**Hand-over after the customer visit**

The customer builds parcel sorting lines and sells them to depots from a catalogue. They want a small mobile robot with a tilting tray. It carries one parcel over a raised, tiled deck and tips it sideways into a bin. Bins stand on both sides of a lane. They plan 1,000 robots a year. It is a middle-priced product: depots buy dozens at a time and compare offers.

**Parcels.** Up to 5 kg and up to C4 size (324 x 229 mm), lying either way. Friction on the tray reaches 0.6. The tray must be fully tipped within 1 s, with its edge at least 20 mm outside the robot's own side. It must stay shut without power, also when someone carries the robot. Expect 100 parcels an hour over two shifts.

**Size.** At most 420 mm wide and 240 mm high with the tray level. It must turn on the spot within a 530 mm circle. One person lifts it off the deck, so it must weigh under 12 kg.

**Driving.** 2.5 m/s, and 2 m/s² with a full load. Tile joints leave dips of up to 2 mm, and it must keep its grip there. If the radio link fails or the stop button on the robot is pressed, it must stand within 2 m.

**Power.** 24 V on board, 25 W on average, 3.5 hours between charges, and a full charge in 15 minutes. The docks exist: two rails along the lane, 60 mm between centres, 8 mm above the deck, giving 27 V and up to 25 A.

**Deck.** Lanes have a magnetic strip and 13.56 MHz tags under the surface. Staff must see the robot's state from either end.

The hall is dry and indoors. Nobody stands on the deck while robots run, and robots are switched off before they are handled.

The designer's answer:

## What the parcel and the deck ask

I plan for a robot of 9.7 kg, so 14.7 kg loaded.

- **Driving:** 14.7 kg x 2 m/s² = 29 N, or 0.74 N m at each of two 100 mm wheels. 2.5 m/s is 480 rpm.
- **Sliding off:** friction of 0.6 needs more than 31°. I take 45°, because the tray's edge needs a small ramp that works against the slope.
- **Tipping:** 100 parcels an hour over two shifts is about half a million tips a year. Fatigue counts, not only strength.
- **Energy:** 25 W x 3.5 h = 88 Wh.

## Getting the tray's edge past the robot's own side

The hinge's place decides the layout. The body is 380 mm wide.

| Choice | Option | Result |
|---|---|---|
| Hinge | On the centre line, just under a tray that is raised to the 240 mm limit | At 45° the edge lies about 80 mm above the deck and 55 mm inside the flank, in the middle of the shell. Fails |
| | On top of the cover, near the edge (x 165, z 155) | The edge ends 7 mm inside the flank. Fails |
| | **Inside the shell, x 130, z 95** | The edge swings out to x 215, 25 mm outside |
| Bins on both sides | Tray tips both ways | Two open sides and two locks |
| | **Tips one way, robot turns round** | Three walls hold the parcel, with one lock |
| Tilt drive | Gearmotor on the hinge | A small, dense parcel 100 mm behind the middle asks 49 N x 0.23 m plus 1.4 N m for the tray, or 12.7 N m. That is above a 56 mm reducer's 10, and it needs a brake |
| | **Crank and rod** | 5.4 N m at the crank for the same parcel, and the crank locks itself |
| Castors | Both rigid | In a dip the castors carry the robot and the tyres lose grip |
| | **Front one sprung** | The tyres stay loaded |

With the hinge so low, two arms must pass through the cover. Their necks are arcs of 85 mm radius about the hinge, so they always cross the cover at the same place. Slit rubber flaps close the slots.

The tray's end walls run out before the open corners. About 360 mm stays clear, so a C4 parcel leaves either way round.

## A crank that lifts, then locks

The crank is 24 mm, the rod 126 mm and the lever 60 mm. The rod acts 56 mm from the hinge at the start.

- **Centred 5 kg parcel:** 49 N x 0.13 m plus about 1.4 N m for the tray = 7.8 N m. That is 7.8 x 24/56 = 3.3 N m at the crank.
- **Drive:** 6 N m rated, 10 N m peak, through a 50:1 reducer.
- **Time:** the stroke is 162°, or 0.45 s at 60 rpm, plus the ramps.
- **Arm neck:** 12 x 14 mm. If one arm took 12.7 N m alone, that gives 12,700/392 = 32 MPa.

With the tray level, the crank lies on a stop pin about 7° past dead centre. The tray's weight rests on its pads, and a pull on the tray only presses the crank on to the pin.

The rod has a left-hand and a right-hand thread. Turning its hexagon sets the tray on its four rubber pads.

## One drive unit, used three times

Both wheels and the tilt share motor, bracket, axle and bearings. The frameless motor gives 0.25 N m at 3,000 rpm. A 6:1 reducer makes that 1.4 N m rated at the wheel, against 0.74 needed.

Each 12 mm axle runs in two 6001 bearings in the bracket, so the wheel's load stays out of the gears. The tyre's middle lies 8 mm outside the outer bearing's centre. Half the loaded weight, 72 N, puts 72 x 34/26 = 94 N on that bearing, which is little for a 6001.

## Keeping grip over tile joints

The wheels stand in the middle, which keeps the turning circle at 473 mm. The front castor rides on two ball bushes, 6 mm up and 2 mm down from level. Its springs press with 2 x 0.46 N/mm x 18 mm = 17 N, plus the unit's own weight. They are long and soft, so this load changes by only 7 N over the travel.

At full upward travel the tyres stand 2.7 mm low with the castors swung to their worse side. I estimate that the empty tyres still carry about 45 N in a 2 mm dip. 2 m/s² then needs friction of 19.4/45 = 0.43, and more when speeding up, because the rear castor then takes load off the tyres. That share has to be worked out before release.

## Power, stopping and leads

A lithium-titanate pack of 24 V and 4.5 Ah takes the dock's 25 A. Two sprung shoes under the floor are lifted 2.6 mm by the rails.

A relay on the motor board holds only while the button is in and the controller's watchdog runs. The controller also drops it when the radio link fails. The relay then takes the motors off the pack and lays them on brake resistors. There is no friction brake.

No lead crosses the hinge: a sensor on the main board reads a ring magnet on the hinge shaft. Wire saddles keep the leads off the arms.

## What 1,000 a year pays for

Moulds pay for the shell's curved pieces. The frame stays in sheet, which needs no tooling of its own.

| Piece | Material | Process and what it asks |
|---|---|---|
| Tray; skirt | PC-ABS, 3 and 2.5 mm | Injection moulded; draft, wide screw holes for shrinkage |
| Cover; 2 light bands | ABS; PC | Injection moulded |
| Chassis | 5083-H116, 3 mm | Laser; a dowel hole and a dowel slot for each drive |
| 2 bulkheads, board deck, battery tray, clamp, hatch | 5052-H32, 2 mm | Laser, bent where needed; clinch nuts give threads |
| 3 drive brackets | 6061-T6 | Sawn from an extruded section, bored |
| 3 motor housings, 2 wheel hubs | A380 | Die-cast, seats machined |
| 2 tyres | TPU | Moulded round the hubs |
| Axles, hinge shaft, spring posts | Steel C45 | Turned, ground |
| Crank; 2 tilt arms | S235; 6061-T6, 12 mm | Laser, reamed, broached |
| Tray carrier; castor plates | 6061-T6, 4 and 6 mm | Laser |
| 2 charging shoes | Phosphor bronze, 0.8 mm | Laser, bent, silvered |

Stators, rotors, reducers, bearings, ball bushes, castors, rod ends, battery, tag reader and guide sensor are bought.

## Building it, and reaching inside later

The three drives are dowelled and screwed to the chassis. The frame with hinge, arms and rod is lowered on, then the battery, castors and boards go in. The skirt comes up from below, and the cover and tray follow from above.

The rod is set last, on the finished robot. Spanners reach it through two openings in the floor, which a small hatch then shuts. Battery and fuses need the tray and cover off. I accept that, to keep the shell free of doors.

## Check against the brief

- **5 kg, C4 either way:** met for size, and for the crank's rated torque. The tray's round corners stop a C4 carton about 31 mm behind the middle, which asks 9.3 x 24/56 = 4.0 N m. A small, dense parcel 100 mm behind the middle asks 12.7 x 24/56 = 5.4 N m. A reducer rated 5 would bear that now and then only, so the tilt has one rated 6, which may be dearer.
- **Friction 0.6:** met. The edge ramp climbs 8.5°, which leaves 36.5° there, good for 0.74.
- **Edge 20 mm outside:** met, 25 mm.
- **Tipped in 1 s:** met by calculation, about 0.5 s.
- **Shut without power:** met, also when carried: about 7° past dead centre, the crank is only pressed harder on to its pin by a pull on the tray.
- **Both sides served:** met, by turning round.
- **420 mm wide, 240 mm high, 530 mm circle:** met, at 380, 210 and 473 mm.
- **Under 12 kg:** met, 9.7 kg estimated.
- **2.5 m/s, 2 m/s²:** met on speed, with 3,000/6 = 500 rpm against 480, and on torque, with 1.4 N m against 0.74; grip to be tested. In braking at 2 m/s² with 5 kg the nose settles 2.6° on to its buffers. The skids still clear the deck by 2 mm.
- **2 mm dips:** met for travel; grip to be tested.
- **Stop within 2 m:** to be tested; I estimate 1.3 to 1.5 m.
- **24 V, 3.5 h:** met at 25 W, using 81% of 108 Wh. The 25 W itself is to be tested.
- **Charge in 15 min:** to be tested; 4.5 Ah / 25 A = 11 min, and the current may taper off toward the end.
- **Existing docks:** met for driving straight over them, with the shoes 60 mm apart. With a parcel on board it must brake gently there: at 2 m/s² the nose settles to 3 mm above the deck, lower than the rails' top. Reversing off them is to be tested: a castor that swings round reaches 29 mm to the side at rail height, and can touch a rail. The relay can't brake gently, so the controller takes loaded robots over the docks slowly, at a speed still to be tested, and drives every robot off them forwards. It gets both rules before the first trial on rails.
- **Strip and tags:** sensors sit 15 mm above the deck; reading to be tested.
- **State seen from both ends:** met, a lit band at each.
- **Half a million tips a year:** to be tested. The weak spot is the chassis beside the inner rod opening. In 5052-H32, like the other sheets, I estimate it near its fatigue limit with a C4 carton at the back wall, and about a fifth above it with the dense parcel. So the chassis is 5083-H116, still 3 mm thick because the reducers clear it by only 1 mm. Its fatigue limit is about 160 MPa against 117, which leaves 1.2 x 117/160 = 0.88 of the limit; that is thin for an estimate, so the tipping test must include the dense parcel.
- **Middle price:** not costed. Parts, moulds and assembly at 1,000 a year have to be priced before release.

The gap between tray and cover can pinch a finger. I leave it open because nobody stands on the running deck. But the stop button draws a hand to a running robot, so the controller limits the tilt motor's current while the tray shuts. How far is open: a test must show what still locks the crank and spares a finger. Until then a pinched finger isn't ruled out, and the robot's release waits for it.

design.py (build123d, millimetres) builds the pieces and their assembly, and ends with product, the parts list, where each made piece names the folder of its shop programs. Its other words: bodies: what moves as one, the first standing still; joins: how the copies of a body hold; joints: a tree, each at 0 in the pose drawn; lifted: off the floor for this move; flexible: thin and springy; stops: copies that meet at the end of a range; loops: pins that close a linkage; couples: gears, screws, belts and cables; rolls: how it runs on the floor; springs: their two ends; cables: drawn only; order: each copy with the way it comes from, and how far; show: about six seconds of the product at work; along: threaded on before the wire is fixed; carries: the load of its use; yearly: how many are made in a year; spec: the ratings, loads, sizes and flows of such a product; drives: what moves each axis; tools: tool points with their payload; unit: two parts of one bought reducer or screw. Part 1 of 3:

FILE: design.py
import functools
import math

from build123d import *


# The robot drives along +y and tips its tray toward +x.

# Shell. A row is a plan outline: height, half width, half length, radius of the ends, radius of the corners.
FLANK_R = 1500
FLOOR_Z, SEAM_Z, BAND_Z, TOP_Z = 12, 96, 110, 148
SEAM = (SEAM_Z, 190, 232, 250, 106)
SKIRT_ROWS = [(FLOOR_Z, 171, 194, 265, 62), (14, 175, 198.5, 265, 66), (20, 177.5, 202, 265, 70), (50, 181, 209, 259, 82), (78, 184, 217, 254, 94), (87, 186, 222.5, 252, 99),
              (94, 189.9, 231.9, 250, 106), SEAM]
COVER_ROWS = [SEAM, (103, 189.5, 230.5, 249, 105), (BAND_Z, 188.5, 227, 247, 100), (122, 186.5, 212, 236, 76), (134, 183, 194, 226, 58), (144, 176, 173, 220, 48), (TOP_Z, 164, 158, 220, 42)]
WALL = 2.5
DRAFT = 1
LIP_H, LIP_OUT, LIP_IN = 3, 2.8, 4.6  # the skirt's lip inside the cover
COVER_RIM, BAND_INSET = 0.6, 1.2  # the cover's wall thins to this share and the band opens out, so that the lip has 1 mm a side for shrinkage and warp
BAND_ROWS = [(SEAM_Z, 190.5, 233, 251, 106), (103, 190, 232, 250, 105), (BAND_Z, 189, 229, 248, 101)]
BAND_END, BAND_RAKE, BAND_PLAY = 150, 4, 0.3
SHELF_W = 34  # the band's shelf
LAMP_CENTRE = SEAM[2] - SEAM[3]
LAMP_RADII, LAMP_SPAN, LAMP_SCREW_R, LAMP_SCREW_ANGLES = (217, 238), 33, 224, (-28, 0, 28)
PORT_AT, PORT_YAW, PORT_DIP, PORT_HOLE, PORT_WALL = (120, -179.3, 54), 27.6, 10, 22.25, 3  # button and socket
COVER_SCREW_Y, COVER_SCREW_Z = 78, 122
PORT_RECESS, SCREW_RECESS = (27, 4), (4.3, 4.6, 6)  # spot face and its depth; radii at floor and mouth, and depth
COVER_SEAT_X = 180
PAD_X, PAD_Y, PAD_D, PAD_H = 90, 118, 20, 15

# Tray
TRAY_Z, TRAY_WALL, TRAY_BLEND = 170, 3, 4
TRAY_ROWS = [(TRAY_Z, 146, 174, 1500, 62), (173, 167, 195, 1500, 83), (177, 171, 199, 1500, 87), (211, 173, 201, 1500, 89)]
TRAY_ROOM = [(TRAY_Z + TRAY_WALL, 146, 174, 1500, 62), (176, 166, 194, 1500, 82), (179, 168, 196, 1500, 84), (212, 170, 198, 1500, 86)]
MOUTH_TIGHTER = 36  # the corners of the open side are so much tighter, and the end walls run out while about 360 mm is still clear between them
RIM_LINE = [(-230, 197), (-163, 197), (-144, 210), (-60, 210), (-47, 203), (47, 203), (60, 210), (96, 210), (115, 203), (141, 175.6), (230, 175.6)]  # x and height
RIM_BLENDS = [15, 25, 10, 10, 10, 10, 40, 35, 14]
FLOOR_RIB_PITCH, FLOOR_RIBS, FLOOR_RIB_W, FLOOR_RIB_H = 14, 23, 3, 0.6
LABEL_FIELD = (104, 62)
TRAY_SEAT_Z = TOP_Z + PAD_H
TRAY_SCREW_X, TRAY_SCREW_Y = 80, 60
UNDER_RIB_W, UNDER_RIB_X, UNDER_RIB_Y = 1.7, (-130, 105), 160

# Axes
WHEEL_D, TYRE_W, TRACK = 100, 25, 306
AXLE_Z = WHEEL_D / 2
HINGE_X, HINGE_Z, TILT = 130, 95, 45
CRANK_R, ROD_L, LEVER_R, CRANK_REST = 24, 126, 60, -12  # four-bar; the crank rests on its stop 7 degrees past dead centre, which locks the tray shut
WHEEL_RATIO, TILT_RATIO = 6, 50

# Holes
CLEAR = {2.5: 2.7, 3: 3.4, 4: 4.5, 5: 5.5}
CLINCH = {4: (5.4, 7.9, 2), 5: (6.4, 8.7, 2), 6: (8.7, 11, 4)}  # self-clinching nuts: shank, body, height
STANDOFF = {3: (4.2, 10), 4: (7.1, 6)}  # self-clinching standoffs: barrel, length
PRESS, TIGHT, SLIDING, END_FLOAT, LEAD_IN = 0.02, 0.006, 0.01, 0.2, 0.4  # interference in bores and on k5 journals, play of a sliding ring and along a shaft, chamfer of a seat
WIDE = {4: 5, 5: 6, 6: 7.5}  # holes that take up a large moulding's shrinkage

# Chassis and frame
CHASSIS_Z, CHASSIS_T = 18, 3
BASE_Z = CHASSIS_Z + CHASSIS_T
WHEEL_WELL_X, WHEEL_WELL_L = (TRACK - TYRE_W) / 2 - 2.5, 92
WHEEL_WELL_R, SETTING_WINDOW_R = 10, 8.5  # large corners where the chassis bends at every tip of the tray
SHEET_T, BEND_R = 2, 2
WEB_Y, WEB_HALF, WEB_FOOT_HALF = 104, 170, 164  # bulkheads
FOOT_SPAN, FOOT_L, FOOT_SCREW_XS, FOOT_SCREW_Y = (44, 142), 21, (56, 127), 117
TAB_W, TAB_L, EAR_H, EAR_L = 26, 24, 18, 36
EAR_X = COVER_SEAT_X - STANDOFF[4][1]
WEB_WINDOWS = [(-70, 110, 48, 36), (70, 110, 48, 36)]  # x, z, width, height
VENT_X, VENT_ZS, VENT, PIN_ACCESS = 86, (38, 50, 62), (40, 8), 11.8  # they pass air and the crank pin's screw, but no finger from a castor's well
SPANNER_SLOTS = [(side * x, 42, 10, 22) for x in (56, 116) for side in (-1, 1)]  # room for the jaws of a 10 mm spanner beside the link's jam nuts
DECK_Z, DECK_FLANGE, DECK_SCREW_Z = 88, 20, 77
DECK_FRONT_SPAN, DECK_REAR_SPAN, DECK_FRONT_SCREWS, DECK_REAR_SCREWS = (-100, 34), (-27, 27), (-80, -27, 27), (-18, 18)
DECK_OUTLINE = [(-127, -24), (-27, -24), (-27, -100), (27, -100), (27, -60), (119, -60), (119, 60), (34, 60), (34, 100), (-100, 100), (-100, 97), (-127, 97)]
DECK_WINDOWS = [(-82, 58, 58, 50), (-12, 58, 46, 50), (90, 0, 34, 80)]
GUIDE_GROMMET, CHARGE_GROMMET = (45, 38), (0, -81)
GROMMET_HOLE, DECK_GROMMETS, WEB_GROMMET_Z = 25, [(-46, 4), (46, -4), (4, -49), GUIDE_GROMMET, CHARGE_GROMMET], 116
SADDLE_HOLE, SADDLES = 4.8, [((33, side * 53), -side * 40) for side in (-1, 1)]  # place and heading; they keep the leads off the rear and the front arm
TIE_W, TIE_T, TIE_HEAD, TIE_BAR, TIE_SLOT = 2.5, 1, (4.5, 4.6, 3.7), 4, (2, 5)  # cable tie 2.5 x 100, and the bar between two slots that it goes round
LAMP_TIE_X, PORT_TIE_X, LAMP_TIE_Y, LAMP_TONGUE = 36, 80, 207, (14, 30)  # ties on the bulkheads, and on a tongue of each lamp board
SIGNAL_D, PHASE_D = 3, 4  # leads
SKID_X, SKID_Y, SKID_D, SKID_H, SKID_HUB = 130, 137, 26, 3, 13  # the skids meet the deck before the skirt's corners do
SKID_SEAT = CHASSIS_Z - FLOOR_Z - WALL
SKIRT_SCREWS = [(-70, 60), (70, 45)]
CHASSIS_WINDOWS = [(-112, 72, 44, 36)]
SETTING_WINDOWS = [(57, 83, 18, 38), (108, 80, 32, 44)]  # under the link: spanners reach both jam nuts and the hexagon from below, and swing 40 degrees
HATCH, HATCH_SCREWS, HATCH_LAP = (87, 80, 90, 58), [(79, 66), (79, 94)], 5  # the hatch is longer than the skirt's openings by the lap at each end
SENSOR_Z, LUG_T = 15, 1.5  # the two floor sensors look through the skirt's floor
READER, READER_Y, READER_SCREW_X, READER_LEAD_X, FERRITE_T = (76, 40, 4.5), -4, 58, 35, 0.5
READER_WINDOW = (0, -6, 104, 64)  # it keeps the chassis 10 to 14 mm from the reader all round
GUIDE_SENSOR, GUIDE_SENSOR_Y, GUIDE_LUG = (96, 16, 12), 88, (38, -15)  # its lugs point to the rear, clear of the spanner
BATTERY, BATTERY_AT, BATTERY_PLAY = (92, 68, 116), (-88, -67), 0.25
FOAM_T, FOAM_SQUEEZE, FOAM, FOAM_HOLE = 4, 1, (82, 58, 4), 8
BATTERY_PAD, BATTERY_PAD_Z = (44, 20, 3), 79  # on the rear bulkhead, it presses the pack against the front wall of its tray
BATTERY_WALL_H, BATTERY_LIP_H, BATTERY_SIDE, BATTERY_FRONT_W = 81, 28, (-11, 28), 80  # the tray: its walls and its rear lip, span of the side walls along y, width of front wall and lip
BATTERY_SCREWS_AT = (30, 20)
CLAMP_Y, CLAMP_W, CLAMP_FOOT, CLAMP_SCREW_OUT = 7, 24, 17, 10  # the clamp's feet and screws, measured from the side walls
BATTERY_Z = BASE_Z + SHEET_T + FOAM_T - FOAM_SQUEEZE

# Castors
CASTOR_Y, CASTOR_H, CASTOR_D, CASTOR_TRAIL, CASTOR_HOLES, CASTOR_WELL = 145, 55, 40, 13, 30, 74
CASTOR_PLATE, SPRUNG_PLATE_L, POST_X, POST_D, POST_PILOT = (120, 44, 6), 140, 48, 16, 12
POST_H = CASTOR_H - BASE_Z
GUIDE_D, BUSH_D, BUSH_L, BUSH_FLANGE, BUSH_FLANGE_T, BUSH_PCD, BUSH_SINK = 10, 19, 29, 40, 6, 29, (7.5, 4.1)  # flanged linear ball bush LMF10
GUIDE_FOOT_D, GUIDE_THREAD, GUIDE_WASHER, BUFFER_BORE, BUFFER_T = 20, 8, (25, 5.3, 1.5), 9.7, 5
DROOP, BUMP = 2, 6  # the tyres may stand 1 mm high or 3.2 mm low; with the castor on its rubber buffers the skids clear the deck by 2 and the nose by 3
GUIDE_TOP = POST_H - BUSH_FLANGE_T + BUSH_L + BUMP + BUFFER_T
SPRING_SEAT = POST_H + CASTOR_PLATE[2]
SPRING_D, SPRING_WIRE, SPRING_COILS, SPRING_L = 23, 1.4, 8.5, GUIDE_TOP - SPRING_SEAT  # 0.46 N/mm each
SPRING_FREE = SPRING_L + 18

# Charging shoes
SHOE_XS, SHOE_W, SHOE_T, SHOE_Y = (-30, 30), 15, 0.8, -92  # for dock rails 60 apart and 8 high, which lift each shoe by 2.6 against about 8 N
SHOE_LINE = [(-7, 0), (8, 0), (46, -14.8), (52, -14.8), (61, -8)]
SHOE_WINDOW = (32.5, -79, 26, 46)
BLOCK, BLOCK_Y, BLOCK_SCREW_X, SLEEVE_D, SLEEVE_L = (82, 24, 4), -94, 14, 7, 4.8  # the block's rear edge bears on the chassis and takes the shoes' twist
CHARGE_RISE = Vector(5, -84)  # where the charging leads rise, one each side of the middle

# Drive unit, the same for both wheels and the tilt. Its z runs out along the axle from the bracket's inner face, and its y is up.
FLANGE, FLANGE_R, TIE_PITCH = 56, 5, 46  # the reducer's square flange
BRACKET_L, BRACKET_RING, BRACKET_LIP, BRACKET_FOOT = 38, 38, 24, 11
BRACKET_DROP = AXLE_Z - BASE_Z
BRACKET_SCREWS, BRACKET_DOWELS = [(x, z) for x in (-10, 10) for z in (6, 19)], [(-19, 19), (19, 19)]
TIE_THREAD, FOOT_THREAD, DOWEL_D, DOWEL_SLIP, DOWEL_DEPTH = 9, 11, 4, 4.03, 8
DOWEL_SLOT_L = 5  # one dowel places a bracket, and the other squares it in a slot that lies along their line
BIG, SMALL = (12, 28, 8, 17.1), (8, 16, 5, 10.6)  # bearings 6001 and 688: bore, outside, width, inner ring
INNER_BEARING_Z, OUTER_BEARING_Z = 2, 28
SEAT_END = OUTER_BEARING_Z + BIG[2]
SPACER_D, SPACER_L, HUB_L = 17, 3, 12
HUB_Z = SEAT_END + SPACER_L
HUB_END = HUB_Z + HUB_L
AXLE_TAIL, SLIP_D, END_THREAD, END_WASHER = -12, 11.96, 14, (16, 5.3, 3)
KEY_W, KEY_L, KEY_FLOOR, KEY_ROOF = 4, 10, 3.5, 7.8  # DIN 6885 B on a 12 mm shaft
AXLE_END = HUB_END - 0.8
AXLE_KEYS = (AXLE_TAIL + KEY_L / 2, AXLE_END - KEY_L / 2)
TYRE_Z = 40
RIM_D, RIM_T, HUB_WEB, HUB_HOLES, HUB_HOLE_R, HUB_HOLE_D = 88, 3, 3.5, 6, 27, 15
RIM_RIBS, RIM_RIB = 18, (1.2, 4, 20)  # cross ribs that carry the torque into the tyre: height, width, length
WHEEL_REDUCER_L, TILT_REDUCER_L = 28, 38
WHEEL_UNIT_X, TILT_UNIT_Y = TRACK / 2 - TYRE_Z, 28

# Motor. Its z = 0 is the face of its flange.
STATOR_D, STATOR_BORE, STACK_L, WINDING_H, STATOR_SLOTS, ROTOR_BORE, POLES = 50, 35, 8, 4, 18, 26, 20  # frameless motor 50 x 8
PILOT_D, PILOT_IN, PILOT_OUT = 52, 3, 4
STACK_Z, ROOM_Z, BACK_Z, BOSS_Z, ENCODER_Z = -17, -23, -27, -29.5, -33.5
ROOM_D, SHAFT_HOLE, MOTOR_FLANGE_T, FINS = 48.6, 13, 5, 8
LEAD_R, LEAD_ANGLE = 21, 110
ENCODER_D, ENCODER_SCREW_X, CAP_SCREW_X, CAP_H, CAP_WALL = 33, 13, 20.5, 16, 1.5
PINION_D, PINION_END, PINION_FLAT, FLAT_L = 5.98, 13, 2.5, 8
MAGNET_SEAT = 1.5

# Hinge
ARM_Y = TILT_UNIT_Y + HUB_Z
ARM_END = ARM_Y + HUB_L
NECK_R, NECK_W, NECK_START, ARM_HUB_D = 85, 14, -18, 26
CARRIER_T = 4
CARRIER_Z = TRAY_SEAT_Z - CARRIER_T
ARM_PAD, ARM_PAD_T, ARM_SCREW_XS = (44, 96), 8, (52, 88)
CARRIER_SPAN, CARRIER_W, CARRIER_WINDOW = (-94, 98), 168, (126, 84)
SLOT_PLAY, SEAL, SEAL_X, SEAL_GAP, SEAL_RADII, SEAL_SLIT = 2, (40, 28, 1.5), 64.5, (22, 13), (6, 0.5), (68, 1)
HINGE_BEARING_Y = WEB_Y - 1 - BIG[2]
HINGE_HALF, HINGE_D = HINGE_BEARING_Y + BIG[2] - 1.2, 15  # the shaft ends short by more than the arms' plate varies
HOUSING_D, HOUSING_FLANGE, HOUSING_T, HOUSING_SPIGOT_L, HOUSING_SCREW_R = 34, 54, 6, 3, 22
HINGE_FLOAT = 1.6  # the front bearing locates the shaft, and the rear one slides so far either way
CIRCLIP_T, CIRCLIP_GROOVE = 1.2, (29.4, 1.3)  # DIN 472 for a 28 mm bore
TILT_MAGNET = (20, 15.05, 10)
PIN_D, PIN_SPACER_L, BALL_W, ROD_END_H, ROD_THREAD, ROD_ENGAGED, ROD_FLATS = 6, 9, 9, 30, 16, 9, 8
PIN_SEAT = (8, 2.2)  # the counterbore that pilots a pin's spacer
ROD_Y = ARM_END + PIN_SPACER_L + BALL_W / 2
ROD_BAR = ROD_L - 2 * (ROD_END_H - ROD_ENGAGED)
CRANK_W, STOP_AT, STOP_D, STOP_L, STOP_DEPTH = 14, Vector(18, -23.5), 5, 20, 9  # the crank's stop pin, as x and height from the crank's axis

# Boards. A socket is its kind, x, y and angle on the board.
BOARD_T = 1.6
BOARD_Z = DECK_Z + STANDOFF[3][1]
MOTOR_BOARD, MOTOR_BOARD_AT, MOTOR_BOARD_HOLES = (150, 76), (-50, 58), [(x, y) for x in (-70, 6, 70) for y in (-33, 33)]
MAIN_BOARD, MAIN_BOARD_AT, MAIN_BOARD_HOLES = (56, 128), (90, 0), [(x, y) for x in (-23, 23) for y in (-50, 50)]
CHANNEL_XS = (-10, 22, 54)  # left, tilt and right bridge
PLUGS = {"Power plug": (10.2, 5.2, 20), "Motor plug": (11.8, 8.5, 16.5), "Link plug": (17.9, 4.5, 8), "Guide plug": (15.9, 4.5, 8), "Encoder plug": (13.9, 4.5, 8), "Service plug": (11.9, 4.5, 8),
         "Four way plug": (9.9, 4.5, 8), "Three way plug": (7.9, 4.5, 8), "Button plug": (12.4, 5.8, 9.8), "Encoder board plug": (10.8, 7, 4.3), "Lamp plug": (7, 7, 4.3)}  # mated
POWER_PINS = {"Power plug": (2, 5, 1.8), "Motor plug": (3, 3.96, 1.7)}  # count, pitch and hole of XT30 and JST VH
MOTOR_SOCKETS = {"J1": ("Power plug", -58, -28, 0), **{f"J{2 + k}": ("Motor plug", x, -30, 0) for k, x in enumerate(CHANNEL_XS)},
                 **{f"J{5 + k}": ("Encoder plug", x, 32, 0) for k, x in enumerate(CHANNEL_XS)}, "J8": ("Link plug", 69, 14, 90)}
MAIN_SOCKETS = {"J1": ("Link plug", -22, 32, 90), "J2": ("Four way plug", -22, -18, 90), "J3": ("Button plug", -22, -35, 90), "J4": ("Service plug", 6, -49, 0), "J5": ("Guide plug", -8, 48, 0),
                "J6": ("Three way plug", -9, -49, 0), "J7": ("Three way plug", -9, 58, 0)}  # no two unlike circuits share a kind of plug
ENCODER_SOCKET = ("Encoder board plug", 0, 9, 180)
LAMP_SOCKET = ("Lamp plug", 16, 221, 0)

UP, DOWN = (Align.CENTER, Align.CENTER, Align.MIN), (Align.CENTER, Align.CENTER, Align.MAX)


def polar(r, degrees):
    return Vector(r * math.cos(math.radians(degrees)), r * math.sin(math.radians(degrees)))


def heading(v):
    return math.degrees(math.atan2(v.Y, v.X))


def corners(x, y):
    return [(i * x, j * y) for j in (1, -1) for i in (-1, 1)]


def meet(a, ra, b, rb, side=1):
    """The point at ra from a and rb from b, left (1) or right (-1) of the line from a to b."""
    way, far = (b - a).normalized(), (b - a).length
    along = (ra ** 2 - rb ** 2 + far ** 2) / (2 * far)
    return a + way * along + Vector(-way.Y, way.X) * side * math.sqrt(ra ** 2 - along ** 2)


# The four-bar, as x and height
HINGE, CRANK = Vector(HINGE_X, HINGE_Z), Vector(0, AXLE_Z)
CRANK_PIN = CRANK + polar(CRANK_R, CRANK_REST)
LEVER_PIN = meet(CRANK_PIN, ROD_L, HINGE, LEVER_R, -1)
LEVER_REST = heading(LEVER_PIN - HINGE)
CRANK_STROKE = heading(meet(CRANK, CRANK_R, HINGE + polar(LEVER_R, LEVER_REST - TILT), ROD_L) - CRANK) - CRANK_REST
TILT_DIP = heading(meet(CRANK, CRANK_R + ROD_L, HINGE, LEVER_R, -1) - HINGE) - LEVER_REST  # the tray squeezes its pads so far as the crank passes dead centre
TAIL = polar(STOP_AT.length - 1, CRANK_REST - heading(STOP_AT) - math.degrees(math.asin((CRANK_W + STOP_D) / 2 / STOP_AT.length)))  # the crank's flank toward it lies on the stop pin
HOUSING_SCREWS = [polar(HOUSING_SCREW_R, angle) for angle in (90, 210, 330)]

# Places
UNITS = [Plane((-WHEEL_UNIT_X, 0, AXLE_Z), (0, -1, 0), (-1, 0, 0)).location, Plane((WHEEL_UNIT_X, 0, AXLE_Z), (0, 1, 0), (1, 0, 0)).location,
         Plane((0, TILT_UNIT_Y, AXLE_Z), (-1, 0, 0), (0, 1, 0)).location]  # left, right, tilt
MOTORS = [unit * Pos(0, 0, -length) for unit, length in zip(UNITS, (WHEEL_REDUCER_L, WHEEL_REDUCER_L, TILT_REDUCER_L))]
AXLES = [UNITS[0] * Rot(0, 0, 90), UNITS[1] * Rot(0, 0, 90), UNITS[2] * Rot(0, 0, 180 - CRANK_REST)]
ENDS = [Location(), Rot(0, 0, 180)]  # front, rear
FLIP, TO_FRONT = Rot(0, 180, 0), Plane((0, 0, 0), (-1, 0, 0), (0, 1, 0)).location
PORTS = [Pos(side * PORT_AT[0], *PORT_AT[1:]) * Rot(0, 0, side * PORT_YAW) * Rot(90 + PORT_DIP, 0, 0) for side in (-1, 1)]
FLANK_SEATS = [Pos(x, y, COVER_SCREW_Z) * Rot(0, math.copysign(90, x), 0) for x, y in corners(COVER_SEAT_X, COVER_SCREW_Y)]
LAMP_SCREWS = [polar(LAMP_SCREW_R, 90 + angle) for angle in LAMP_SCREW_ANGLES]
BAND_SCREWS = [p + Vector(0, LAMP_CENTRE) for p in LAMP_SCREWS]
FOOT_SCREWS = [p for x in FOOT_SCREW_XS for p in corners(x, FOOT_SCREW_Y)]
SKIDS = corners(SKID_X, SKID_Y)  # they pass outside the dock's rails, and the castors between them
BATTERY_SCREWS = [(BATTERY_AT[0] + x, BATTERY_AT[1] + y) for x, y in corners(*BATTERY_SCREWS_AT)]


def at(place, x=0.0, y=0.0, z=0.0):
    return (place * Pos(x, y, z)).position


def on_chassis(spots):
    """Where spots of the three brackets' feet lie on the chassis."""
    return [(p.X, p.Y) for unit in UNITS for x, z in spots for p in [at(unit, x, 0, z)]]


DOWEL_HOLES = on_chassis(BRACKET_DOWELS[:1])
DOWEL_SLOTS = [Pos(slot) * Rot(0, 0, heading(Vector(slot) - Vector(hole))) for hole, slot in zip(DOWEL_HOLES, on_chassis(BRACKET_DOWELS[1:]))]


def plan(row, inset=0.0, z=None, tighter=0.0):
    """Plan outline of a row: bowed flanks and ends, joined by round corners, which may be tighter at +x."""
    w, l, end_r, r, flank_r = (v - inset for v in (*row[1:], FLANK_R))
    flank, end, radii = Vector(w - flank_r, 0), Vector(0, l - end_r), {1: r - tighter, -1: r}
    centres = {s: meet(flank, flank_r - radius, end, end_r - radius) for s, radius in radii.items()}
    a, b = ({s: centre + (centre - pole).normalized() * radii[s] for s, centre in centres.items()} for pole in (flank, end))
    with BuildSketch(Plane.XY.offset(row[0] if z is None else z)) as outline:
        with BuildLine():
            for s in (1, -1):
                ThreePointArc((s * a[s].X, -s * a[s].Y), (s * w, 0), (s * a[s].X, s * a[s].Y))
                RadiusArc((s * a[s].X, s * a[s].Y), (s * b[s].X, s * b[s].Y), -radii[s])
                ThreePointArc((s * b[s].X, s * b[s].Y), (0, s * l), (-s * b[-s].X, s * b[-s].Y))
                RadiusArc((-s * b[-s].X, s * b[-s].Y), (-s * a[-s].X, s * a[-s].Y), -radii[-s])
        make_face()
    return outline.sketch


def hull(rows):
    """A smooth body through the rows, one curved stretch to each three."""
    with BuildPart() as body:
        for k in range(0, len(rows) - 1, 2):
            loft([plan(row) for row in rows[k:k + 3]])
    return body.part


def within(rows, wall):
    """The rows a wall further in. The first row is the rim of a flat floor or roof."""
    rise = math.copysign(1, rows[1][0] - rows[0][0])
    inner = [(rows[0][0] + rise * wall, *(v - wall / 5 for v in rows[0][1:]))]
    for before, (z, w, l, end_r, r), after in zip(rows, rows[1:], rows[2:] + rows[-1:]):
        flank, end = (math.atan2(abs(after[0] - before[0]), after[i] - before[i]) for i in (1, 2))
        across, along = wall * (1 - math.cos(end) * math.cos(flank)) / math.sin(flank), wall * math.sin(end)
        inner.append((z + rise * wall * math.cos(end), w - across, l - along, end_r - along, r - along))
    return inner


def half_section(points):
    """Half the section of a round piece, from radii and heights."""
    with BuildSketch(Plane.XZ) as section:
        Polygon(*points, align=None)
    return section.sketch


def bent(plane, line, t=SHEET_T, r=BEND_R):
    """Section of a sheet that is bent along a middle line."""
    line = [Vector(p) for p in line]
    ways = [(b - a).normalized() for a, b in zip(line, line[1:])]
    left, right, radii = [], [], []
    for p, a, b in zip(line, ways[:1] + ways, ways + ways[-1:]):
        shift = Vector(-a.Y - b.Y, a.X + b.X) * (t / 2 / (1 + a.dot(b)))
        left.append(p + shift)
        right.append(p - shift)
        if turn := round(a.cross(b).Z, 6):
            radii += [(p + shift, r + t * (turn < 0)), (p - shift, r + t * (turn > 0))]
    with BuildSketch(plane) as section:
        Polygon(*right, *left[::-1], align=None)
        for corner, radius in radii:
            fillet(section.vertices().sort_by_distance(corner)[0], radius)
    return section.sketch


def windows(sizes, radius=6):
    with BuildSketch() as cut:
        for x, y, w, h in sizes:
            with Locations((x, y)):
                RectangleRounded(w, h, radius)
    return cut.sketch


def tie_slots():
    """Two slots for a cable tie, which holds a lead along y on the bar between them."""
    with BuildSketch() as slots:
        with GridLocations(TIE_BAR + TIE_SLOT[0], 0, 2, 1):
            RectangleRounded(*TIE_SLOT, 0.8)
    return slots.sketch


def keyed_bore(z=0.0):
    with BuildSketch(Plane.XY.offset(z)) as bore:
        Circle(BIG[0] / 2)
        Rectangle(KEY_ROOF, KEY_W, align=(Align.MIN, Align.CENTER))
    return bore.sketch


PITCH = {2.5: 0.45, 3: 0.5, 4: 0.7, 5: 0.8, 6: 1}


def blind_thread(d, depth):
    """A tapped hole down from z = 0, with the tap drill's run-on and point."""
    core, end = (d - PITCH[d]) / 2, depth + 2 * PITCH[d]
    with BuildPart() as hole:
        revolve(half_section([(0, 0), (d / 2, 0), (d / 2, -depth), (core, -depth), (core, -end), (0, -end - 0.6 * core)]), Axis.Z)
    return hole.part


def ring(outer, inner, length, z=0.0):
    with BuildPart() as part:
        with BuildSketch(Plane.XY.offset(z)):
            Circle(outer / 2)
            Circle(inner / 2, mode=Mode.SUBTRACT)
        extrude(amount=length)
    return part.part


# ---------------------------------------------------------------- Shell

def skirt_room(wall=WALL, lip=LIP_IN):
    rim = [(z, *(v - inset for v in SEAM[1:])) for z, inset in ((SEAM_Z - 1, lip + 0.1), (SEAM_Z + LIP_H + 1, lip))]
    return hull(within(SKIRT_ROWS, wall)[:6] + rim)


def cover_room(wall=WALL):
    return hull([(SEAM_Z - 1, *(v - COVER_RIM * wall for v in SEAM[1:]))] + within(COVER_ROWS[::-1], wall)[-2::-1])


def band_zone(play=0.0):
    """The notch of the cover that the front band fills."""
    with BuildPart() as zone:
        with BuildSketch(Plane.YZ):
            Polygon((BAND_END + play - BAND_RAKE, 2 * SEAM_Z - BAND_Z), (400, 2 * SEAM_Z - BAND_Z), (400, BAND_Z), (BAND_END + play + BAND_RAKE, BAND_Z), align=None)
        extrude(amount=400, both=True)
    return zone.part


def skirt_moulding():
    floor = FLOOR_Z + WALL
    with BuildPart() as flats:  # seats for the nuts of button and socket
        with Locations(*[port * Pos(0, -13, -PORT_WALL) for port in PORTS]):
            Box(32, 58, 12, align=UP)
        add(skirt_room(WALL / 2), mode=Mode.INTERSECT)
    with BuildPart() as skirt:
        add(hull(SKIRT_ROWS))
        loft([plan(SEAM, LIP_OUT), plan(SEAM, LIP_OUT + 0.7, SEAM_Z + LIP_H)])
        add(skirt_room(), mode=Mode.SUBTRACT)
        add(flats.part)
        with Locations(*[(x, y, floor) for x, y in SKIRT_SCREWS + HATCH_SCREWS]):  # bosses under the chassis
            Cone(4.7, 4.5, CHASSIS_Z - floor, align=UP)
            Cylinder(WIDE[4] / 2, 4 * WALL, mode=Mode.SUBTRACT)
        with Locations(*[(x, y, FLOOR_Z) for x, y in SKIDS]):  # cups for the skids' hubs
            Cone(SKID_HUB / 2 + WALL + 0.6, SKID_HUB / 2 + WALL + 0.3, CHASSIS_Z - FLOOR_Z, align=UP)
            Cone(SKID_HUB / 2 + 0.7, SKID_HUB / 2 + 0.5, SKID_SEAT, align=UP, mode=Mode.SUBTRACT)
            Cylinder(WIDE[4] / 2, CHASSIS_Z - FLOOR_Z, align=UP, mode=Mode.SUBTRACT)
        with BuildSketch(Plane.XY.offset(FLOOR_Z)):  # openings for spanners, wheels, castors and shoes
            add(windows([(x, HATCH[1], w, HATCH[3] - 2 * HATCH_LAP) for x, _, w, _ in SETTING_WINDOWS], 3))
            add(windows([(side * TRACK / 2, 0, TYRE_W + 6, 78) for side in (-1, 1)], 3))
            add(windows([(x, SHOE_Y + 36, SHOE_W + 5, 58) for x in SHOE_XS], 2))
            with Locations((0, CASTOR_Y), (0, -CASTOR_Y)):
                Circle(CASTOR_WELL / 2)
        extrude(amount=WALL, mode=Mode.SUBTRACT)
    return skirt.part


def make_skirt():
    with BuildPart() as skirt:
        add(skirt_moulding())
        with Locations(*PORTS):  # 22 mm panel holes
            Cylinder(PORT_RECESS[0] / 2, PORT_RECESS[1], align=UP, mode=Mode.SUBTRACT)
            Cylinder(PORT_HOLE / 2, PORT_WALL + 1, align=DOWN, mode=Mode.SUBTRACT)
    return skirt.part


def cover_shell():
    band_screws = [end * Pos(p.X, p.Y, BAND_Z) for end in ENDS for p in BAND_SCREWS]
    with BuildPart() as inside:  # bosses for the bands and seats for the frame
        with Locations(*band_screws):
            Cone(3, 3.3, 20, align=UP)
        for x, y in corners(COVER_SEAT_X, COVER_SCREW_Y):
            with BuildSketch(Plane((x, y, COVER_SCREW_Z), (0, x, 0), (x, 0, COVER_SEAT_X / 100))):  # drafted 1 in 100
                Polygon((-5, -5), (5, -5), (5.5, 16), (-5.5, 16), align=None)
            extrude(amount=6)
        add(cover_room(WALL / 2), mode=Mode.INTERSECT)
    with BuildPart() as cover:
        add(hull(COVER_ROWS))
        add(cover_room(), mode=Mode.SUBTRACT)
        with Locations(*ENDS):
            add(band_zone(), mode=Mode.SUBTRACT)
        add(inside.part)
        with Locations(*band_screws):
            Cone(1.17, 1.05, 11.8, align=UP, mode=Mode.SUBTRACT)
        with BuildSketch(Plane.XY.offset(TOP_Z)):
            with Locations(*corners(PAD_X, PAD_Y)):
                Circle(WIDE[6] / 2)
            add(windows([(sum(ARM_PAD) / 2, side * (ARM_Y + HUB_L / 2), ARM_PAD[1] - ARM_PAD[0] + 2 * SLOT_PLAY, HUB_L + 2 * SLOT_PLAY) for side in (-1, 1)], 2))  # slots for the arms
        extrude(amount=-2 * WALL, mode=Mode.SUBTRACT)
    return cover.part


def make_cover():
    with BuildPart() as cover:
        add(cover_shell())
        with Locations(*[seat * Pos(0, 0, WALL) for seat in FLANK_SEATS]):
            Cone(*SCREW_RECESS, align=UP, mode=Mode.SUBTRACT)
            Cylinder(WIDE[4] / 2, 2 * WALL, align=DOWN, mode=Mode.SUBTRACT)
    return cover.part


def make_light_band():
    with BuildPart() as band:
        add(hull(BAND_ROWS))
        loft([plan(SEAM, BAND_INSET, SEAM_Z - 1), plan(BAND_ROWS[-1], BAND_INSET, BAND_Z - WALL)], mode=Mode.SUBTRACT)
        extrude(plan(SEAM, SHELF_W), BAND_Z, mode=Mode.SUBTRACT)
        add(band_zone(BAND_PLAY), mode=Mode.INTERSECT)
        with BuildSketch(Plane.XY.offset(BAND_Z)):
            with Locations(*BAND_SCREWS):
                Circle(CLEAR[3] / 2)
        extrude(amount=-WALL, mode=Mode.SUBTRACT)
    return band.part


def above_rim():
    with BuildPart() as air:
        with BuildSketch(Plane.XZ) as side:
            Polygon(*RIM_LINE, (RIM_LINE[-1][0], 300), (RIM_LINE[0][0], 300), align=None)
            for corner, radius in zip(RIM_LINE[1:], RIM_BLENDS):
                fillet(side.vertices().sort_by_distance(corner)[0], radius)
        extrude(amount=300, both=True)
    return air.part


def dish(rows, blend):
    """A flat floor and a gentle ramp that blends into the wall."""
    with BuildPart() as body:
        loft([plan(row, tighter=MOUTH_TIGHTER) for row in rows], ruled=True)
        fillet([e for e in body.edges() if any(abs(e.center().Z - row[0]) < 0.01 for row in rows[1:-1])], blend)
    return body.part


def make_tray():
    floor, (_, w, l, _, r) = TRAY_Z + TRAY_WALL, TRAY_ROWS[0]
    screws, pads, depth = corners(TRAY_SCREW_X, TRAY_SCREW_Y), corners(PAD_X, PAD_Y), TRAY_Z - TRAY_SEAT_Z
    with BuildPart() as tray:
        add(dish(TRAY_ROWS, TRAY_BLEND + TRAY_WALL))
        add(dish(TRAY_ROOM, TRAY_BLEND), mode=Mode.SUBTRACT)
        add(above_rim(), mode=Mode.SUBTRACT)
        with BuildSketch(Plane.XY.offset(floor)):  # low ribs that parcels slide on, round a plain field for the label
            for k in range(FLOOR_RIBS):
                y = (k - FLOOR_RIBS // 2) * FLOOR_RIB_PITCH
                reach = w - 14 - r + math.sqrt(r ** 2 - max(abs(y) - (l - 12 - r), 0) ** 2)
                for a, b in [(-reach, reach)] if abs(y) > LABEL_FIELD[1] / 2 else [(-reach, -LABEL_FIELD[0] / 2), (LABEL_FIELD[0] / 2, reach)]:
                    with Locations(((a + b) / 2, y)):
                        SlotOverall(b - a, FLOOR_RIB_W)
        extrude(amount=FLOOR_RIB_H, taper=45)
        with BuildSketch(Plane.XY.offset(TRAY_Z)):  # stiffening ribs
            with Locations(*[(sum(UNDER_RIB_X) / 2, y) for y in (-PAD_Y, -TRAY_SCREW_Y, 0, TRAY_SCREW_Y, PAD_Y)]):
                Rectangle(UNDER_RIB_X[1] - UNDER_RIB_X[0], UNDER_RIB_W)
        extrude(amount=-depth, taper=DRAFT)
        with BuildSketch(Plane.XY.offset(TRAY_Z)):
            with GridLocations(TRAY_SCREW_X / 2, 0, 5, 1):
                Rectangle(UNDER_RIB_W, 2 * UNDER_RIB_Y)
        extrude(amount=-depth, taper=DRAFT)
        with Locations(*[(x, y, TRAY_SEAT_Z) for x, y in screws + pads]):  # screw wells and seats for the pads
            Cone(7.3, 7.5, depth, align=UP)
        with Locations((0, 0, TRAY_SEAT_Z)):  # sprue boss
            Cone(2, 2.2, depth, align=UP)
        with Locations(*[(x, y, TRAY_SEAT_Z) for x, y in pads]):
            Cone(5.7, 5.5, depth, align=UP, mode=Mode.SUBTRACT)
        with Locations(*[(x, y, TRAY_SEAT_Z + TRAY_WALL) for x, y in screws]):
            Cone(5.3, 5.5, depth + 1, align=UP, mode=Mode.SUBTRACT)
            Cylinder(WIDE[5] / 2, TRAY_WALL, align=DOWN, mode=Mode.SUBTRACT)
    return tray.part


def make_slot_seal():  # two halves cover a slot against dust, half a millimetre clear of the arm; the slit lets the arm's pad through when the cover comes off
    with BuildPart() as seal:
        with BuildSketch() as outline:
            Rectangle(*SEAL[:2], align=(Align.MIN, Align.CENTER))
            fillet(outline.vertices().group_by(Axis.X)[-1], SEAL_RADII[0])
            RectangleRounded(*SEAL_GAP, SEAL_RADII[1], mode=Mode.SUBTRACT)
            Rectangle(*SEAL_SLIT, mode=Mode.SUBTRACT)
        extrude(amount=SEAL[2])
    return seal.part


def make_skid():
    seat = SKID_SEAT - WALL
    with BuildPart() as skid:
        revolve(half_section([(SKID_D / 2, 0), (SKID_D / 2 - 0.2, -SKID_H / 2), (10, -SKID_H), (4.4, -SKID_H), (4.2, seat), (CLEAR[4] / 2, seat), (CLEAR[4] / 2, SKID_SEAT),
                              (SKID_HUB / 2 - 0.3, SKID_SEAT), (SKID_HUB / 2, SKID_SEAT - 0.4), (SKID_HUB / 2 + 0.1, 0)]), Axis.Z)
    return skid.part


def make_setting_hatch():  # it goes on last, when the link has been set
    with BuildPart() as hatch:
        with BuildSketch():
            add(windows([HATCH]))
            with Locations(*HATCH_SCREWS):
                Circle(CLEAR[4] / 2, mode=Mode.SUBTRACT)
        extrude(amount=SHEET_T)
    return hatch.part


# ---------------------------------------------------------------- Chassis and frame

def make_chassis():
    with BuildPart() as chassis:
        with BuildSketch():
            add(plan(SKIRT_ROWS[0], 2, 0))
            add(windows([(side * (WHEEL_WELL_X + 30), 0, 60, WHEEL_WELL_L) for side in (-1, 1)], WHEEL_WELL_R), mode=Mode.SUBTRACT)
            add(windows(CHASSIS_WINDOWS + [READER_WINDOW]), mode=Mode.SUBTRACT)
            add(windows([(0, GUIDE_SENSOR_Y, GUIDE_SENSOR[0] + 4, GUIDE_SENSOR[1] + 4)] + [(side * SHOE_WINDOW[0], *SHOE_WINDOW[1:]) for side in (-1, 1)], 2), mode=Mode.SUBTRACT)
            add(windows(SETTING_WINDOWS, SETTING_WINDOW_R), mode=Mode.SUBTRACT)
            for d, spots in ((CASTOR_WELL, [(0, CASTOR_Y), (0, -CASTOR_Y)]), (CLEAR[5], on_chassis(BRACKET_SCREWS) + corners(POST_X, CASTOR_Y)), (DOWEL_SLIP, DOWEL_HOLES),
                             (CLINCH[4][0], FOOT_SCREWS + SKIDS + SKIRT_SCREWS + HATCH_SCREWS), (3, CHASSIS_THREADS)):
                with Locations(*spots):
                    Circle(d / 2, mode=Mode.SUBTRACT)
            with Locations(*DOWEL_SLOTS):
                SlotOverall(DOWEL_SLOT_L, DOWEL_SLIP, mode=Mode.SUBTRACT)
        extrude(amount=CHASSIS_T)
    return chassis.part


READER_SCREWS, GUIDE_SENSOR_SCREWS, BLOCK_SCREWS = ([(-x, y), (x, y)] for x, y in ((READER_SCREW_X, READER_Y), (GUIDE_LUG[0], GUIDE_SENSOR_Y + GUIDE_LUG[1]), (BLOCK_SCREW_X, BLOCK_Y)))
CHASSIS_THREADS = READER_SCREWS + GUIDE_SENSOR_SCREWS + BLOCK_SCREWS + BATTERY_SCREWS


def make_bulkhead():  # the same piece serves front and rear
    mid, top, bend = WEB_Y + SHEET_T / 2, TOP_Z - WALL, SHEET_T + BEND_R
    low, high = BASE_Z + bend + 2, top - bend - 4
    half = [(WEB_FOOT_HALF, low), (WEB_HALF, SEAM_Z), (WEB_HALF, COVER_SCREW_Z + EAR_H / 2), (WEB_HALF - 14, COVER_SCREW_Z + EAR_H / 2), (PAD_X + TAB_W, high)]
    with BuildPart() as bulkhead:
        with BuildSketch(Plane.XZ.offset(-mid)):
            Polygon(*half, *[(-x, z) for x, z in half[::-1]], align=None)
        extrude(amount=SHEET_T / 2, both=True)
        for side in (-1, 1):
            foot, tab, ear = BASE_Z + SHEET_T / 2, top - SHEET_T / 2, side * (EAR_X + SHEET_T / 2)
            extrude(bent(Plane.YZ.offset(side * sum(FOOT_SPAN) / 2), [(mid, low), (mid, foot), (WEB_Y + FOOT_L, foot)]), (FOOT_SPAN[1] - FOOT_SPAN[0]) / 2, both=True)
            extrude(bent(Plane.YZ.offset(side * PAD_X), [(mid, high), (mid, tab), (WEB_Y + TAB_L, tab)]), TAB_W / 2, both=True)
            extrude(bent(Plane.XY.offset(COVER_SCREW_Z), [(side * WEB_HALF, mid), (ear, mid), (ear, WEB_Y - EAR_L)]), EAR_H / 2, both=True)
        with BuildSketch(Plane.XZ.offset(-mid)):
            add(windows(WEB_WINDOWS))
            add(windows([(side * VENT_X, z, *VENT) for side in (-1, 1) for z in VENT_ZS] + SPANNER_SLOTS, 3))
            with Locations((LAMP_TIE_X, WEB_GROMMET_Z)):
                add(tie_slots(), rotation=90)
            with Locations((0, WEB_GROMMET_Z)):
                Circle(GROMMET_HOLE / 2)
            for d, spots in ((HOUSING_D + 0.2, [HINGE]), (CLEAR[4], [HINGE + p for p in HOUSING_SCREWS] + [Vector(x, DECK_SCREW_Z) for x in DECK_FRONT_SCREWS + DECK_REAR_SCREWS if x < 0]),
                             (PIN_ACCESS, [CRANK_PIN])):
                with Locations(*[(side * p.X, p.Y) for p in spots for side in (-1, 1)]):
                    Circle(d / 2)
        extrude(amount=SHEET_T / 2, both=True, mode=Mode.SUBTRACT)
        with Locations(*[(x, y, BASE_Z) for x, y in FOOT_SCREWS if y > 0]):
            Cylinder(CLEAR[4] / 2, SHEET_T, align=UP, mode=Mode.SUBTRACT)
        with Locations((-PAD_X, PAD_Y, top), (PAD_X, PAD_Y, top)):
            Cylinder(CLINCH[6][0] / 2, SHEET_T, align=DOWN, mode=Mode.SUBTRACT)
        with Locations(*FLANK_SEATS[:2]):
            Cylinder(STANDOFF[4][0] / 2, STANDOFF[4][1], align=DOWN, mode=Mode.SUBTRACT)
    return bulkhead.part


BOARD_POSTS = [(cx + x, cy + y) for (cx, cy), holes in ((MOTOR_BOARD_AT, MOTOR_BOARD_HOLES), (MAIN_BOARD_AT, MAIN_BOARD_HOLES)) for x, y in holes]
DECK_SCREWS = [Pos(x, 0, DECK_SCREW_Z) * end * Pos(0, WEB_Y) * TO_FRONT for end, xs in zip(ENDS, (DECK_FRONT_SCREWS, DECK_REAR_SCREWS)) for x in xs]


def make_board_deck():
    level, mid = DECK_Z + SHEET_T / 2, WEB_Y - SHEET_T / 2
    with BuildPart() as deck:
        with BuildSketch(Plane.XY.offset(DECK_Z)) as outline:
            Polygon(*DECK_OUTLINE, align=None)
            fillet([v for v in outline.vertices() if abs(v.Y) < 90 or v.X < DECK_FRONT_SPAN[0] - 1], 4)
            add(windows(DECK_WINDOWS), mode=Mode.SUBTRACT)
            with Locations(*DECK_GROMMETS):
                Circle(GROMMET_HOLE / 2, mode=Mode.SUBTRACT)
            with Locations(*BOARD_POSTS):
                Circle(STANDOFF[3][0] / 2, mode=Mode.SUBTRACT)
            with Locations(*[spot for spot, _ in SADDLES]):
                Circle(SADDLE_HOLE / 2, mode=Mode.SUBTRACT)
        extrude(amount=SHEET_T)
        for side, (a, b) in ((1, DECK_FRONT_SPAN), (-1, DECK_REAR_SPAN)):
            extrude(bent(Plane.YZ.offset((a + b) / 2), [(side * (mid - 4), level), (side * mid, level), (side * mid, DECK_Z + SHEET_T - DECK_FLANGE)]), (b - a) / 2, both=True)
        with Locations(*DECK_SCREWS):
            Cylinder(CLINCH[4][0] / 2, SHEET_T, align=DOWN, mode=Mode.SUBTRACT)
    return deck.part


BATTERY_WALL_X = BATTERY[0] / 2 + BATTERY_PLAY + SHEET_T / 2
CLAMP_SCREWS = [(side * (BATTERY_WALL_X + SHEET_T / 2 + CLAMP_SCREW_OUT), CLAMP_Y) for side in (-1, 1)]


def make_battery_tray():  # it holds the pack on four sides; three walls reach above its centre of mass, and the left one stands between it and the wheel
    level, front, stub = SHEET_T / 2, (BATTERY[1] + SHEET_T) / 2, SHEET_T / 2 + BEND_R + 2
    half, flange = BATTERY_WALL_X - stub, BATTERY_WALL_H - SHEET_T / 2
    with BuildPart() as tray:
        with BuildSketch():
            Rectangle(2 * half, 2 * (front - stub))
        extrude(amount=SHEET_T)
        for side, y, high in ((1, front, BATTERY_WALL_H), (-1, front + BATTERY_PLAY, BATTERY_LIP_H)):
            extrude(bent(Plane.YZ, [(side * (front - stub), level), (side * y, level), (side * y, high)]), BATTERY_FRONT_W / 2, both=True)
        for side in (-1, 1):
            line = [(half, level), (BATTERY_WALL_X, level), (BATTERY_WALL_X, flange), (BATTERY_WALL_X + SHEET_T / 2 + CLAMP_FOOT, flange)]
            extrude(bent(Plane.XZ.offset(-sum(BATTERY_SIDE) / 2), [(side * x, z) for x, z in line]), (BATTERY_SIDE[1] - BATTERY_SIDE[0]) / 2, both=True)
        with Locations(*corners(*BATTERY_SCREWS_AT)):
            Cylinder(CLEAR[3] / 2, SHEET_T, align=UP, mode=Mode.SUBTRACT)
        with Locations(*[(x, y, BATTERY_WALL_H) for x, y in CLAMP_SCREWS]):
            Cylinder(CLINCH[4][0] / 2, SHEET_T, align=DOWN, mode=Mode.SUBTRACT)
    return tray.part


CLAMP_H = BATTERY_Z + BATTERY[2] - BASE_Z - BATTERY_WALL_H


def make_battery_clamp():  # with its feet screwed down on the tray, it presses the pack a quarter into the foam
    half = [(BATTERY_WALL_X, CLAMP_H + SHEET_T / 2), (BATTERY_WALL_X, SHEET_T / 2), (BATTERY_WALL_X + SHEET_T / 2 + CLAMP_FOOT, SHEET_T / 2)]
    with BuildPart() as clamp:
        extrude(bent(Plane.XZ.offset(-CLAMP_Y), [(-x, z) for x, z in half[::-1]] + half), CLAMP_W / 2, both=True)
        with Locations(*CLAMP_SCREWS):
            Cylinder(WIDE[4] / 2, SHEET_T, align=UP, mode=Mode.SUBTRACT)
    return clamp.part


def make_battery_foam():
    with BuildPart() as foam:
        with BuildSketch():
            RectangleRounded(*FOAM)
            with Locations(*corners(*BATTERY_SCREWS_AT)):
                Circle(FOAM_HOLE / 2, mode=Mode.SUBTRACT)
        extrude(amount=FOAM_T)
    return foam.part


def make_battery_pad():
    with BuildPart() as pad:
        with BuildSketch():
            RectangleRounded(*BATTERY_PAD)
        extrude(amount=FOAM_T)
    return pad.part


def make_contact_block():
    with BuildPart() as block:
        with BuildSketch():
            RectangleRounded(*BLOCK[:2], 3)
        extrude(amount=BLOCK[2], taper=DRAFT)
        for x in SHOE_XS:
            with BuildSketch():  # rails that keep a shoe straight
                with Locations(*[(x + side * (SHOE_W / 2 + 1.2), SHOE_Y - BLOCK_Y) for side in (-1, 1)]):
                    Rectangle(2, -2 * SHOE_LINE[0][0])
            extrude(amount=-1.5, taper=3)
            with Locations((x, SHOE_Y - BLOCK_Y, BLOCK[2])):  # seat of the ring terminal
                Cone(5.5, 5.3, SLEEVE_L - BLOCK[2], align=UP)
                Cone(SLEEVE_D / 2 + 0.05, SLEEVE_D / 2 + 0.2, 4 * BLOCK[2], mode=Mode.SUBTRACT)
        with GridLocations(2 * BLOCK_SCREW_X, 0, 2, 1):
            Cylinder(CLEAR[3] / 2, BLOCK[2], align=UP, mode=Mode.SUBTRACT)
    return block.part


def make_charging_shoe():
    with BuildPart() as shoe:
        extrude(bent(Plane.YZ, SHOE_LINE, SHOE_T, 3 * SHOE_T), SHOE_W / 2, both=True)
        Cylinder(CLEAR[4] / 2, SHOE_T, mode=Mode.SUBTRACT)
    return shoe.part


# ---------------------------------------------------------------- Castors

BUSH_SCREWS = [polar(BUSH_PCD / 2, angle) for angle in range(45, 360, 90)]


def castor_carrier(length, post_hole):
    with BuildSketch() as plate:
        RectangleRounded(length, CASTOR_PLATE[1], 16)
        with GridLocations(2 * POST_X, 0, 2, 1):
            Circle(post_hole / 2, mode=Mode.SUBTRACT)
        with GridLocations(CASTOR_HOLES, CASTOR_HOLES, 2, 2):
            Circle(2, mode=Mode.SUBTRACT)
        Circle(10, mode=Mode.SUBTRACT)
    return plate.sketch

def make_castor_plate():
    with BuildPart() as plate:
        extrude(castor_carrier(CASTOR_PLATE[0], POST_PILOT), CASTOR_PLATE[2])
    return plate.part


def make_sprung_plate():
    with BuildPart() as plate:
        extrude(castor_carrier(SPRUNG_PLATE_L, BUSH_D), CASTOR_PLATE[2])  # 19 H7 for the ball bushes
        with GridLocations(2 * POST_X, 0, 2, 1), Locations(*BUSH_SCREWS):
            Cylinder(2, CASTOR_PLATE[2], align=UP, mode=Mode.SUBTRACT)
    return plate.part


def steps(*lengths, edge=0.4):
    """Outline of a stepped shaft from (diameter, from, to), with a chamfer on every outer edge."""
    points = []
    for k, (d, a, b) in enumerate(lengths):
        before, after = (lengths[j][0] if 0 <= j < len(lengths) else 0 for j in (k - 1, k + 1))
        points += [(d / 2 - edge, a), (d / 2, a + edge)] if d - before > 3 * edge else [(d / 2, a)]
        points += [(d / 2, b - edge), (d / 2 - edge, b)] if d - after > 3 * edge else [(d / 2, b)]
    return points


def turned(outline, bore=()):
    """A round piece from its outline and its bore, both from below upward."""
    bore = bore or [(0, outline[0][1]), (0, outline[-1][1])]
    with BuildPart() as part:
        revolve(half_section([*outline, *bore[::-1]]), Axis.Z)
    return part.part


def plain_bore(d, a, b, edge=0.3):
    return [(d / 2 + edge, a), (d / 2, a + edge), (d / 2, b - edge), (d / 2 + edge, b)]


FIXED_POST = steps((POST_D, 0, POST_H), (POST_PILOT - 0.2, POST_H, POST_H + CASTOR_PLATE[2] - 1))
GUIDE_FOOT_H = POST_H - BUSH_FLANGE_T - DROOP
SPRING_POST = steps((GUIDE_FOOT_D, 0, GUIDE_FOOT_H), (GUIDE_D - SLIDING, GUIDE_FOOT_H, GUIDE_TOP))


def make_fixed_post():
    with BuildPart() as post:
        add(turned(FIXED_POST))
        with Locations(FLIP, Pos(0, 0, FIXED_POST[-1][1])):
            add(blind_thread(5, END_THREAD), mode=Mode.SUBTRACT)
    return post.part


def make_spring_post():  # its journal is hardened and ground for the ball bush
    with BuildPart() as post:
        add(turned(SPRING_POST))
        with Locations(FLIP):
            add(blind_thread(5, FOOT_THREAD), mode=Mode.SUBTRACT)
        with Locations((0, 0, GUIDE_TOP)):
            add(blind_thread(5, GUIDE_THREAD), mode=Mode.SUBTRACT)
    return post.part


def make_castor_spring():
    return ring(SPRING_D, SPRING_D - 2 * SPRING_WIRE, SPRING_L)


# ---------------------------------------------------------------- Drive unit

def bracket_section():
    with BuildSketch() as section:
        Circle(BRACKET_RING / 2)
        with Locations((0, BRACKET_FOOT / 2 - BRACKET_DROP)):
            Rectangle(FLANGE, BRACKET_FOOT)
        fillet([v for v in section.vertices() if abs(v.X) > BRACKET_RING / 2 and v.Y > 1 - BRACKET_DROP], 1)
        chamfer(section.vertices().group_by(Axis.Y)[0], 3)  # clear of the wheel's rim
        with Locations((0, -BRACKET_RING / 2)):
            Rectangle(30, 16)
        for angle in (45, 135):
            with Locations(polar(TIE_PITCH / math.sqrt(8), angle)):
                SlotCenterToCenter(TIE_PITCH / math.sqrt(2), 2 * FLANGE_R, rotation=angle)
        fillet([v for v in section.vertices() if 10 < Vector(v).length < 25 and v.Y > -BRACKET_RING / 2], 2)
        Circle(BRACKET_LIP / 2, mode=Mode.SUBTRACT)
    return section.sketch


STOP_SEAT = Pos(-STOP_AT.X, STOP_AT.Y, BRACKET_L)


def make_drive_bracket():
    with BuildPart() as bracket:
        extrude(bracket_section(), BRACKET_L)
        Cylinder((BIG[1] + SLIDING) / 2, SEAT_END, align=UP, mode=Mode.SUBTRACT)  # 28 H7 for two 6001 and the reducer's pilot
        Cone(BIG[1] / 2 + LEAD_IN, BIG[1] / 2, LEAD_IN, align=UP, mode=Mode.SUBTRACT)
        with Locations(*[Pos(p) * FLIP for p in corners(TIE_PITCH / 2, TIE_PITCH / 2)]):
            add(blind_thread(4, TIE_THREAD), mode=Mode.SUBTRACT)
        with Locations(*[Pos(x, -BRACKET_DROP, z) * Rot(90, 0, 0) for x, z in BRACKET_SCREWS]):
            add(blind_thread(5, FOOT_THREAD), mode=Mode.SUBTRACT)
        with Locations(*[Pos(x, -BRACKET_DROP, z) * Rot(90, 0, 0) for x, z in BRACKET_DOWELS]):
            Cylinder((DOWEL_D - PRESS) / 2, DOWEL_DEPTH, align=DOWN, mode=Mode.SUBTRACT)
            Cone(DOWEL_D / 2 - 0.1, DOWEL_D / 2 + LEAD_IN, LEAD_IN + 0.1, align=DOWN, mode=Mode.SUBTRACT)
            Cylinder(DOWEL_D / 2 - 0.1, DOWEL_DEPTH + 1, align=DOWN, mode=Mode.SUBTRACT)
        with Locations(STOP_SEAT):  # only the tilt drive has a pin in it
            Cylinder((STOP_D - PRESS) / 2, STOP_DEPTH, align=DOWN, mode=Mode.SUBTRACT)
            Cone(STOP_D / 2 - 0.1, STOP_D / 2 + LEAD_IN, LEAD_IN + 0.1, align=DOWN, mode=Mode.SUBTRACT)
            Cylinder(STOP_D / 2 - 0.1, STOP_DEPTH + 1, align=DOWN, mode=Mode.SUBTRACT)
    return bracket.part


AXLE = steps((SLIP_D, AXLE_TAIL, INNER_BEARING_Z - 1), (BIG[0] + TIGHT, INNER_BEARING_Z, INNER_BEARING_Z + BIG[2]), (16, INNER_BEARING_Z + BIG[2], OUTER_BEARING_Z),
             (BIG[0] + TIGHT, OUTER_BEARING_Z, SEAT_END), (SLIP_D, SEAT_END + 1, AXLE_END))


def key_seats(heights):
    with BuildPart() as seats:
        with BuildSketch(Plane.YZ.offset(KEY_FLOOR)):
            with Locations(*[(0, z) for z in heights]):
                SlotCenterToCenter(KEY_L, KEY_W, rotation=90)
        extrude(amount=KEY_W)
    return seats.part


def make_axle():
    with BuildPart() as axle:
        add(turned(AXLE))
        add(key_seats(AXLE_KEYS), mode=Mode.SUBTRACT)
        with Locations((0, 0, AXLE[-1][1])):
            add(blind_thread(5, END_THREAD), mode=Mode.SUBTRACT)
    return axle.part


SPACER_BORE = 12.1


def sleeve(outer, bore, length):
    """Outline and bore of a spacer, with a lead-in at the end that goes on first."""
    return [(outer / 2, 0), (outer / 2, length)], [(bore / 2 + 0.3, 0), (bore / 2, 0.3), (bore / 2, length)]


AXLE_SPACER, CONTACT_SLEEVE = sleeve(SPACER_D, SPACER_BORE, SPACER_L), sleeve(SLEEVE_D, 4.2, SLEEVE_L)


def make_contact_sleeve():  # it carries the charging current and the screw's clamp past the plastic block
    return turned(*CONTACT_SLEEVE)


def make_axle_spacer():
    return turned(*AXLE_SPACER)


RIM_FACE = [(RIM_D / 2 - 0.4, -TYRE_W / 2), (RIM_D / 2, -3), (RIM_D / 2 + 1.4, -2), (RIM_D / 2 + 1.5, 0), (RIM_D / 2 + 1.4, 2), (RIM_D / 2, 3), (RIM_D / 2 - 0.4, TYRE_W / 2)]  # its ridge holds the tyre sideways


def rim_ribs():
    with BuildPart() as ribs:
        with BuildSketch():
            with PolarLocations(RIM_D / 2, RIM_RIBS, 180 / RIM_RIBS):
                Rectangle(2 * RIM_RIB[0], RIM_RIB[1])
        extrude(amount=RIM_RIB[2] / 2, both=True, taper=2)
    return ribs.part


def hub_casting():
    inner, face, boss = RIM_D / 2 - RIM_T, HUB_END - TYRE_Z, HUB_Z - TYRE_Z
    web = face - HUB_WEB
    with BuildPart() as hub:
        with BuildSketch(Plane.XZ) as section:
            Polygon(*RIM_FACE, (inner, TYRE_W / 2), (inner - 1, face), (0, face), (0, boss), (11, boss), (11.5, web), (inner - 0.8, web), (inner, -TYRE_W / 2), align=None)
            fillet([v for v in section.vertices() if abs(v.Y - web) < 0.01], 1.5)
        revolve(axis=Axis.Z)
        add(rim_ribs())
        with Locations((0, 0, web)), PolarLocations(HUB_HOLE_R, HUB_HOLES):
            Cone(HUB_HOLE_D / 2 + 0.3, HUB_HOLE_D / 2, HUB_WEB, align=UP, mode=Mode.SUBTRACT)
    return hub.part


def make_wheel_hub():
    with BuildPart() as hub:
        add(hub_casting())
        extrude(keyed_bore(), TYRE_W, both=True, mode=Mode.SUBTRACT)
        with Locations((0, 0, HUB_Z - TYRE_Z)):
            Cone(BIG[0] / 2 + LEAD_IN, BIG[0] / 2, LEAD_IN, align=UP, mode=Mode.SUBTRACT)
    return hub.part


def make_tyre():
    with BuildPart() as tyre:
        with BuildSketch(Plane.XZ) as section:
            Polygon(*RIM_FACE[::-1], (WHEEL_D / 2 - 0.3, -TYRE_W / 2), (WHEEL_D / 2, 0), (WHEEL_D / 2 - 0.3, TYRE_W / 2), align=None)
            fillet(section.vertices().group_by(Axis.X)[-2], 2.5)
        revolve(axis=Axis.Z)
        add(rim_ribs(), mode=Mode.SUBTRACT)
    return tyre.part


SMALL_SEAT = SMALL[1] + SLIDING
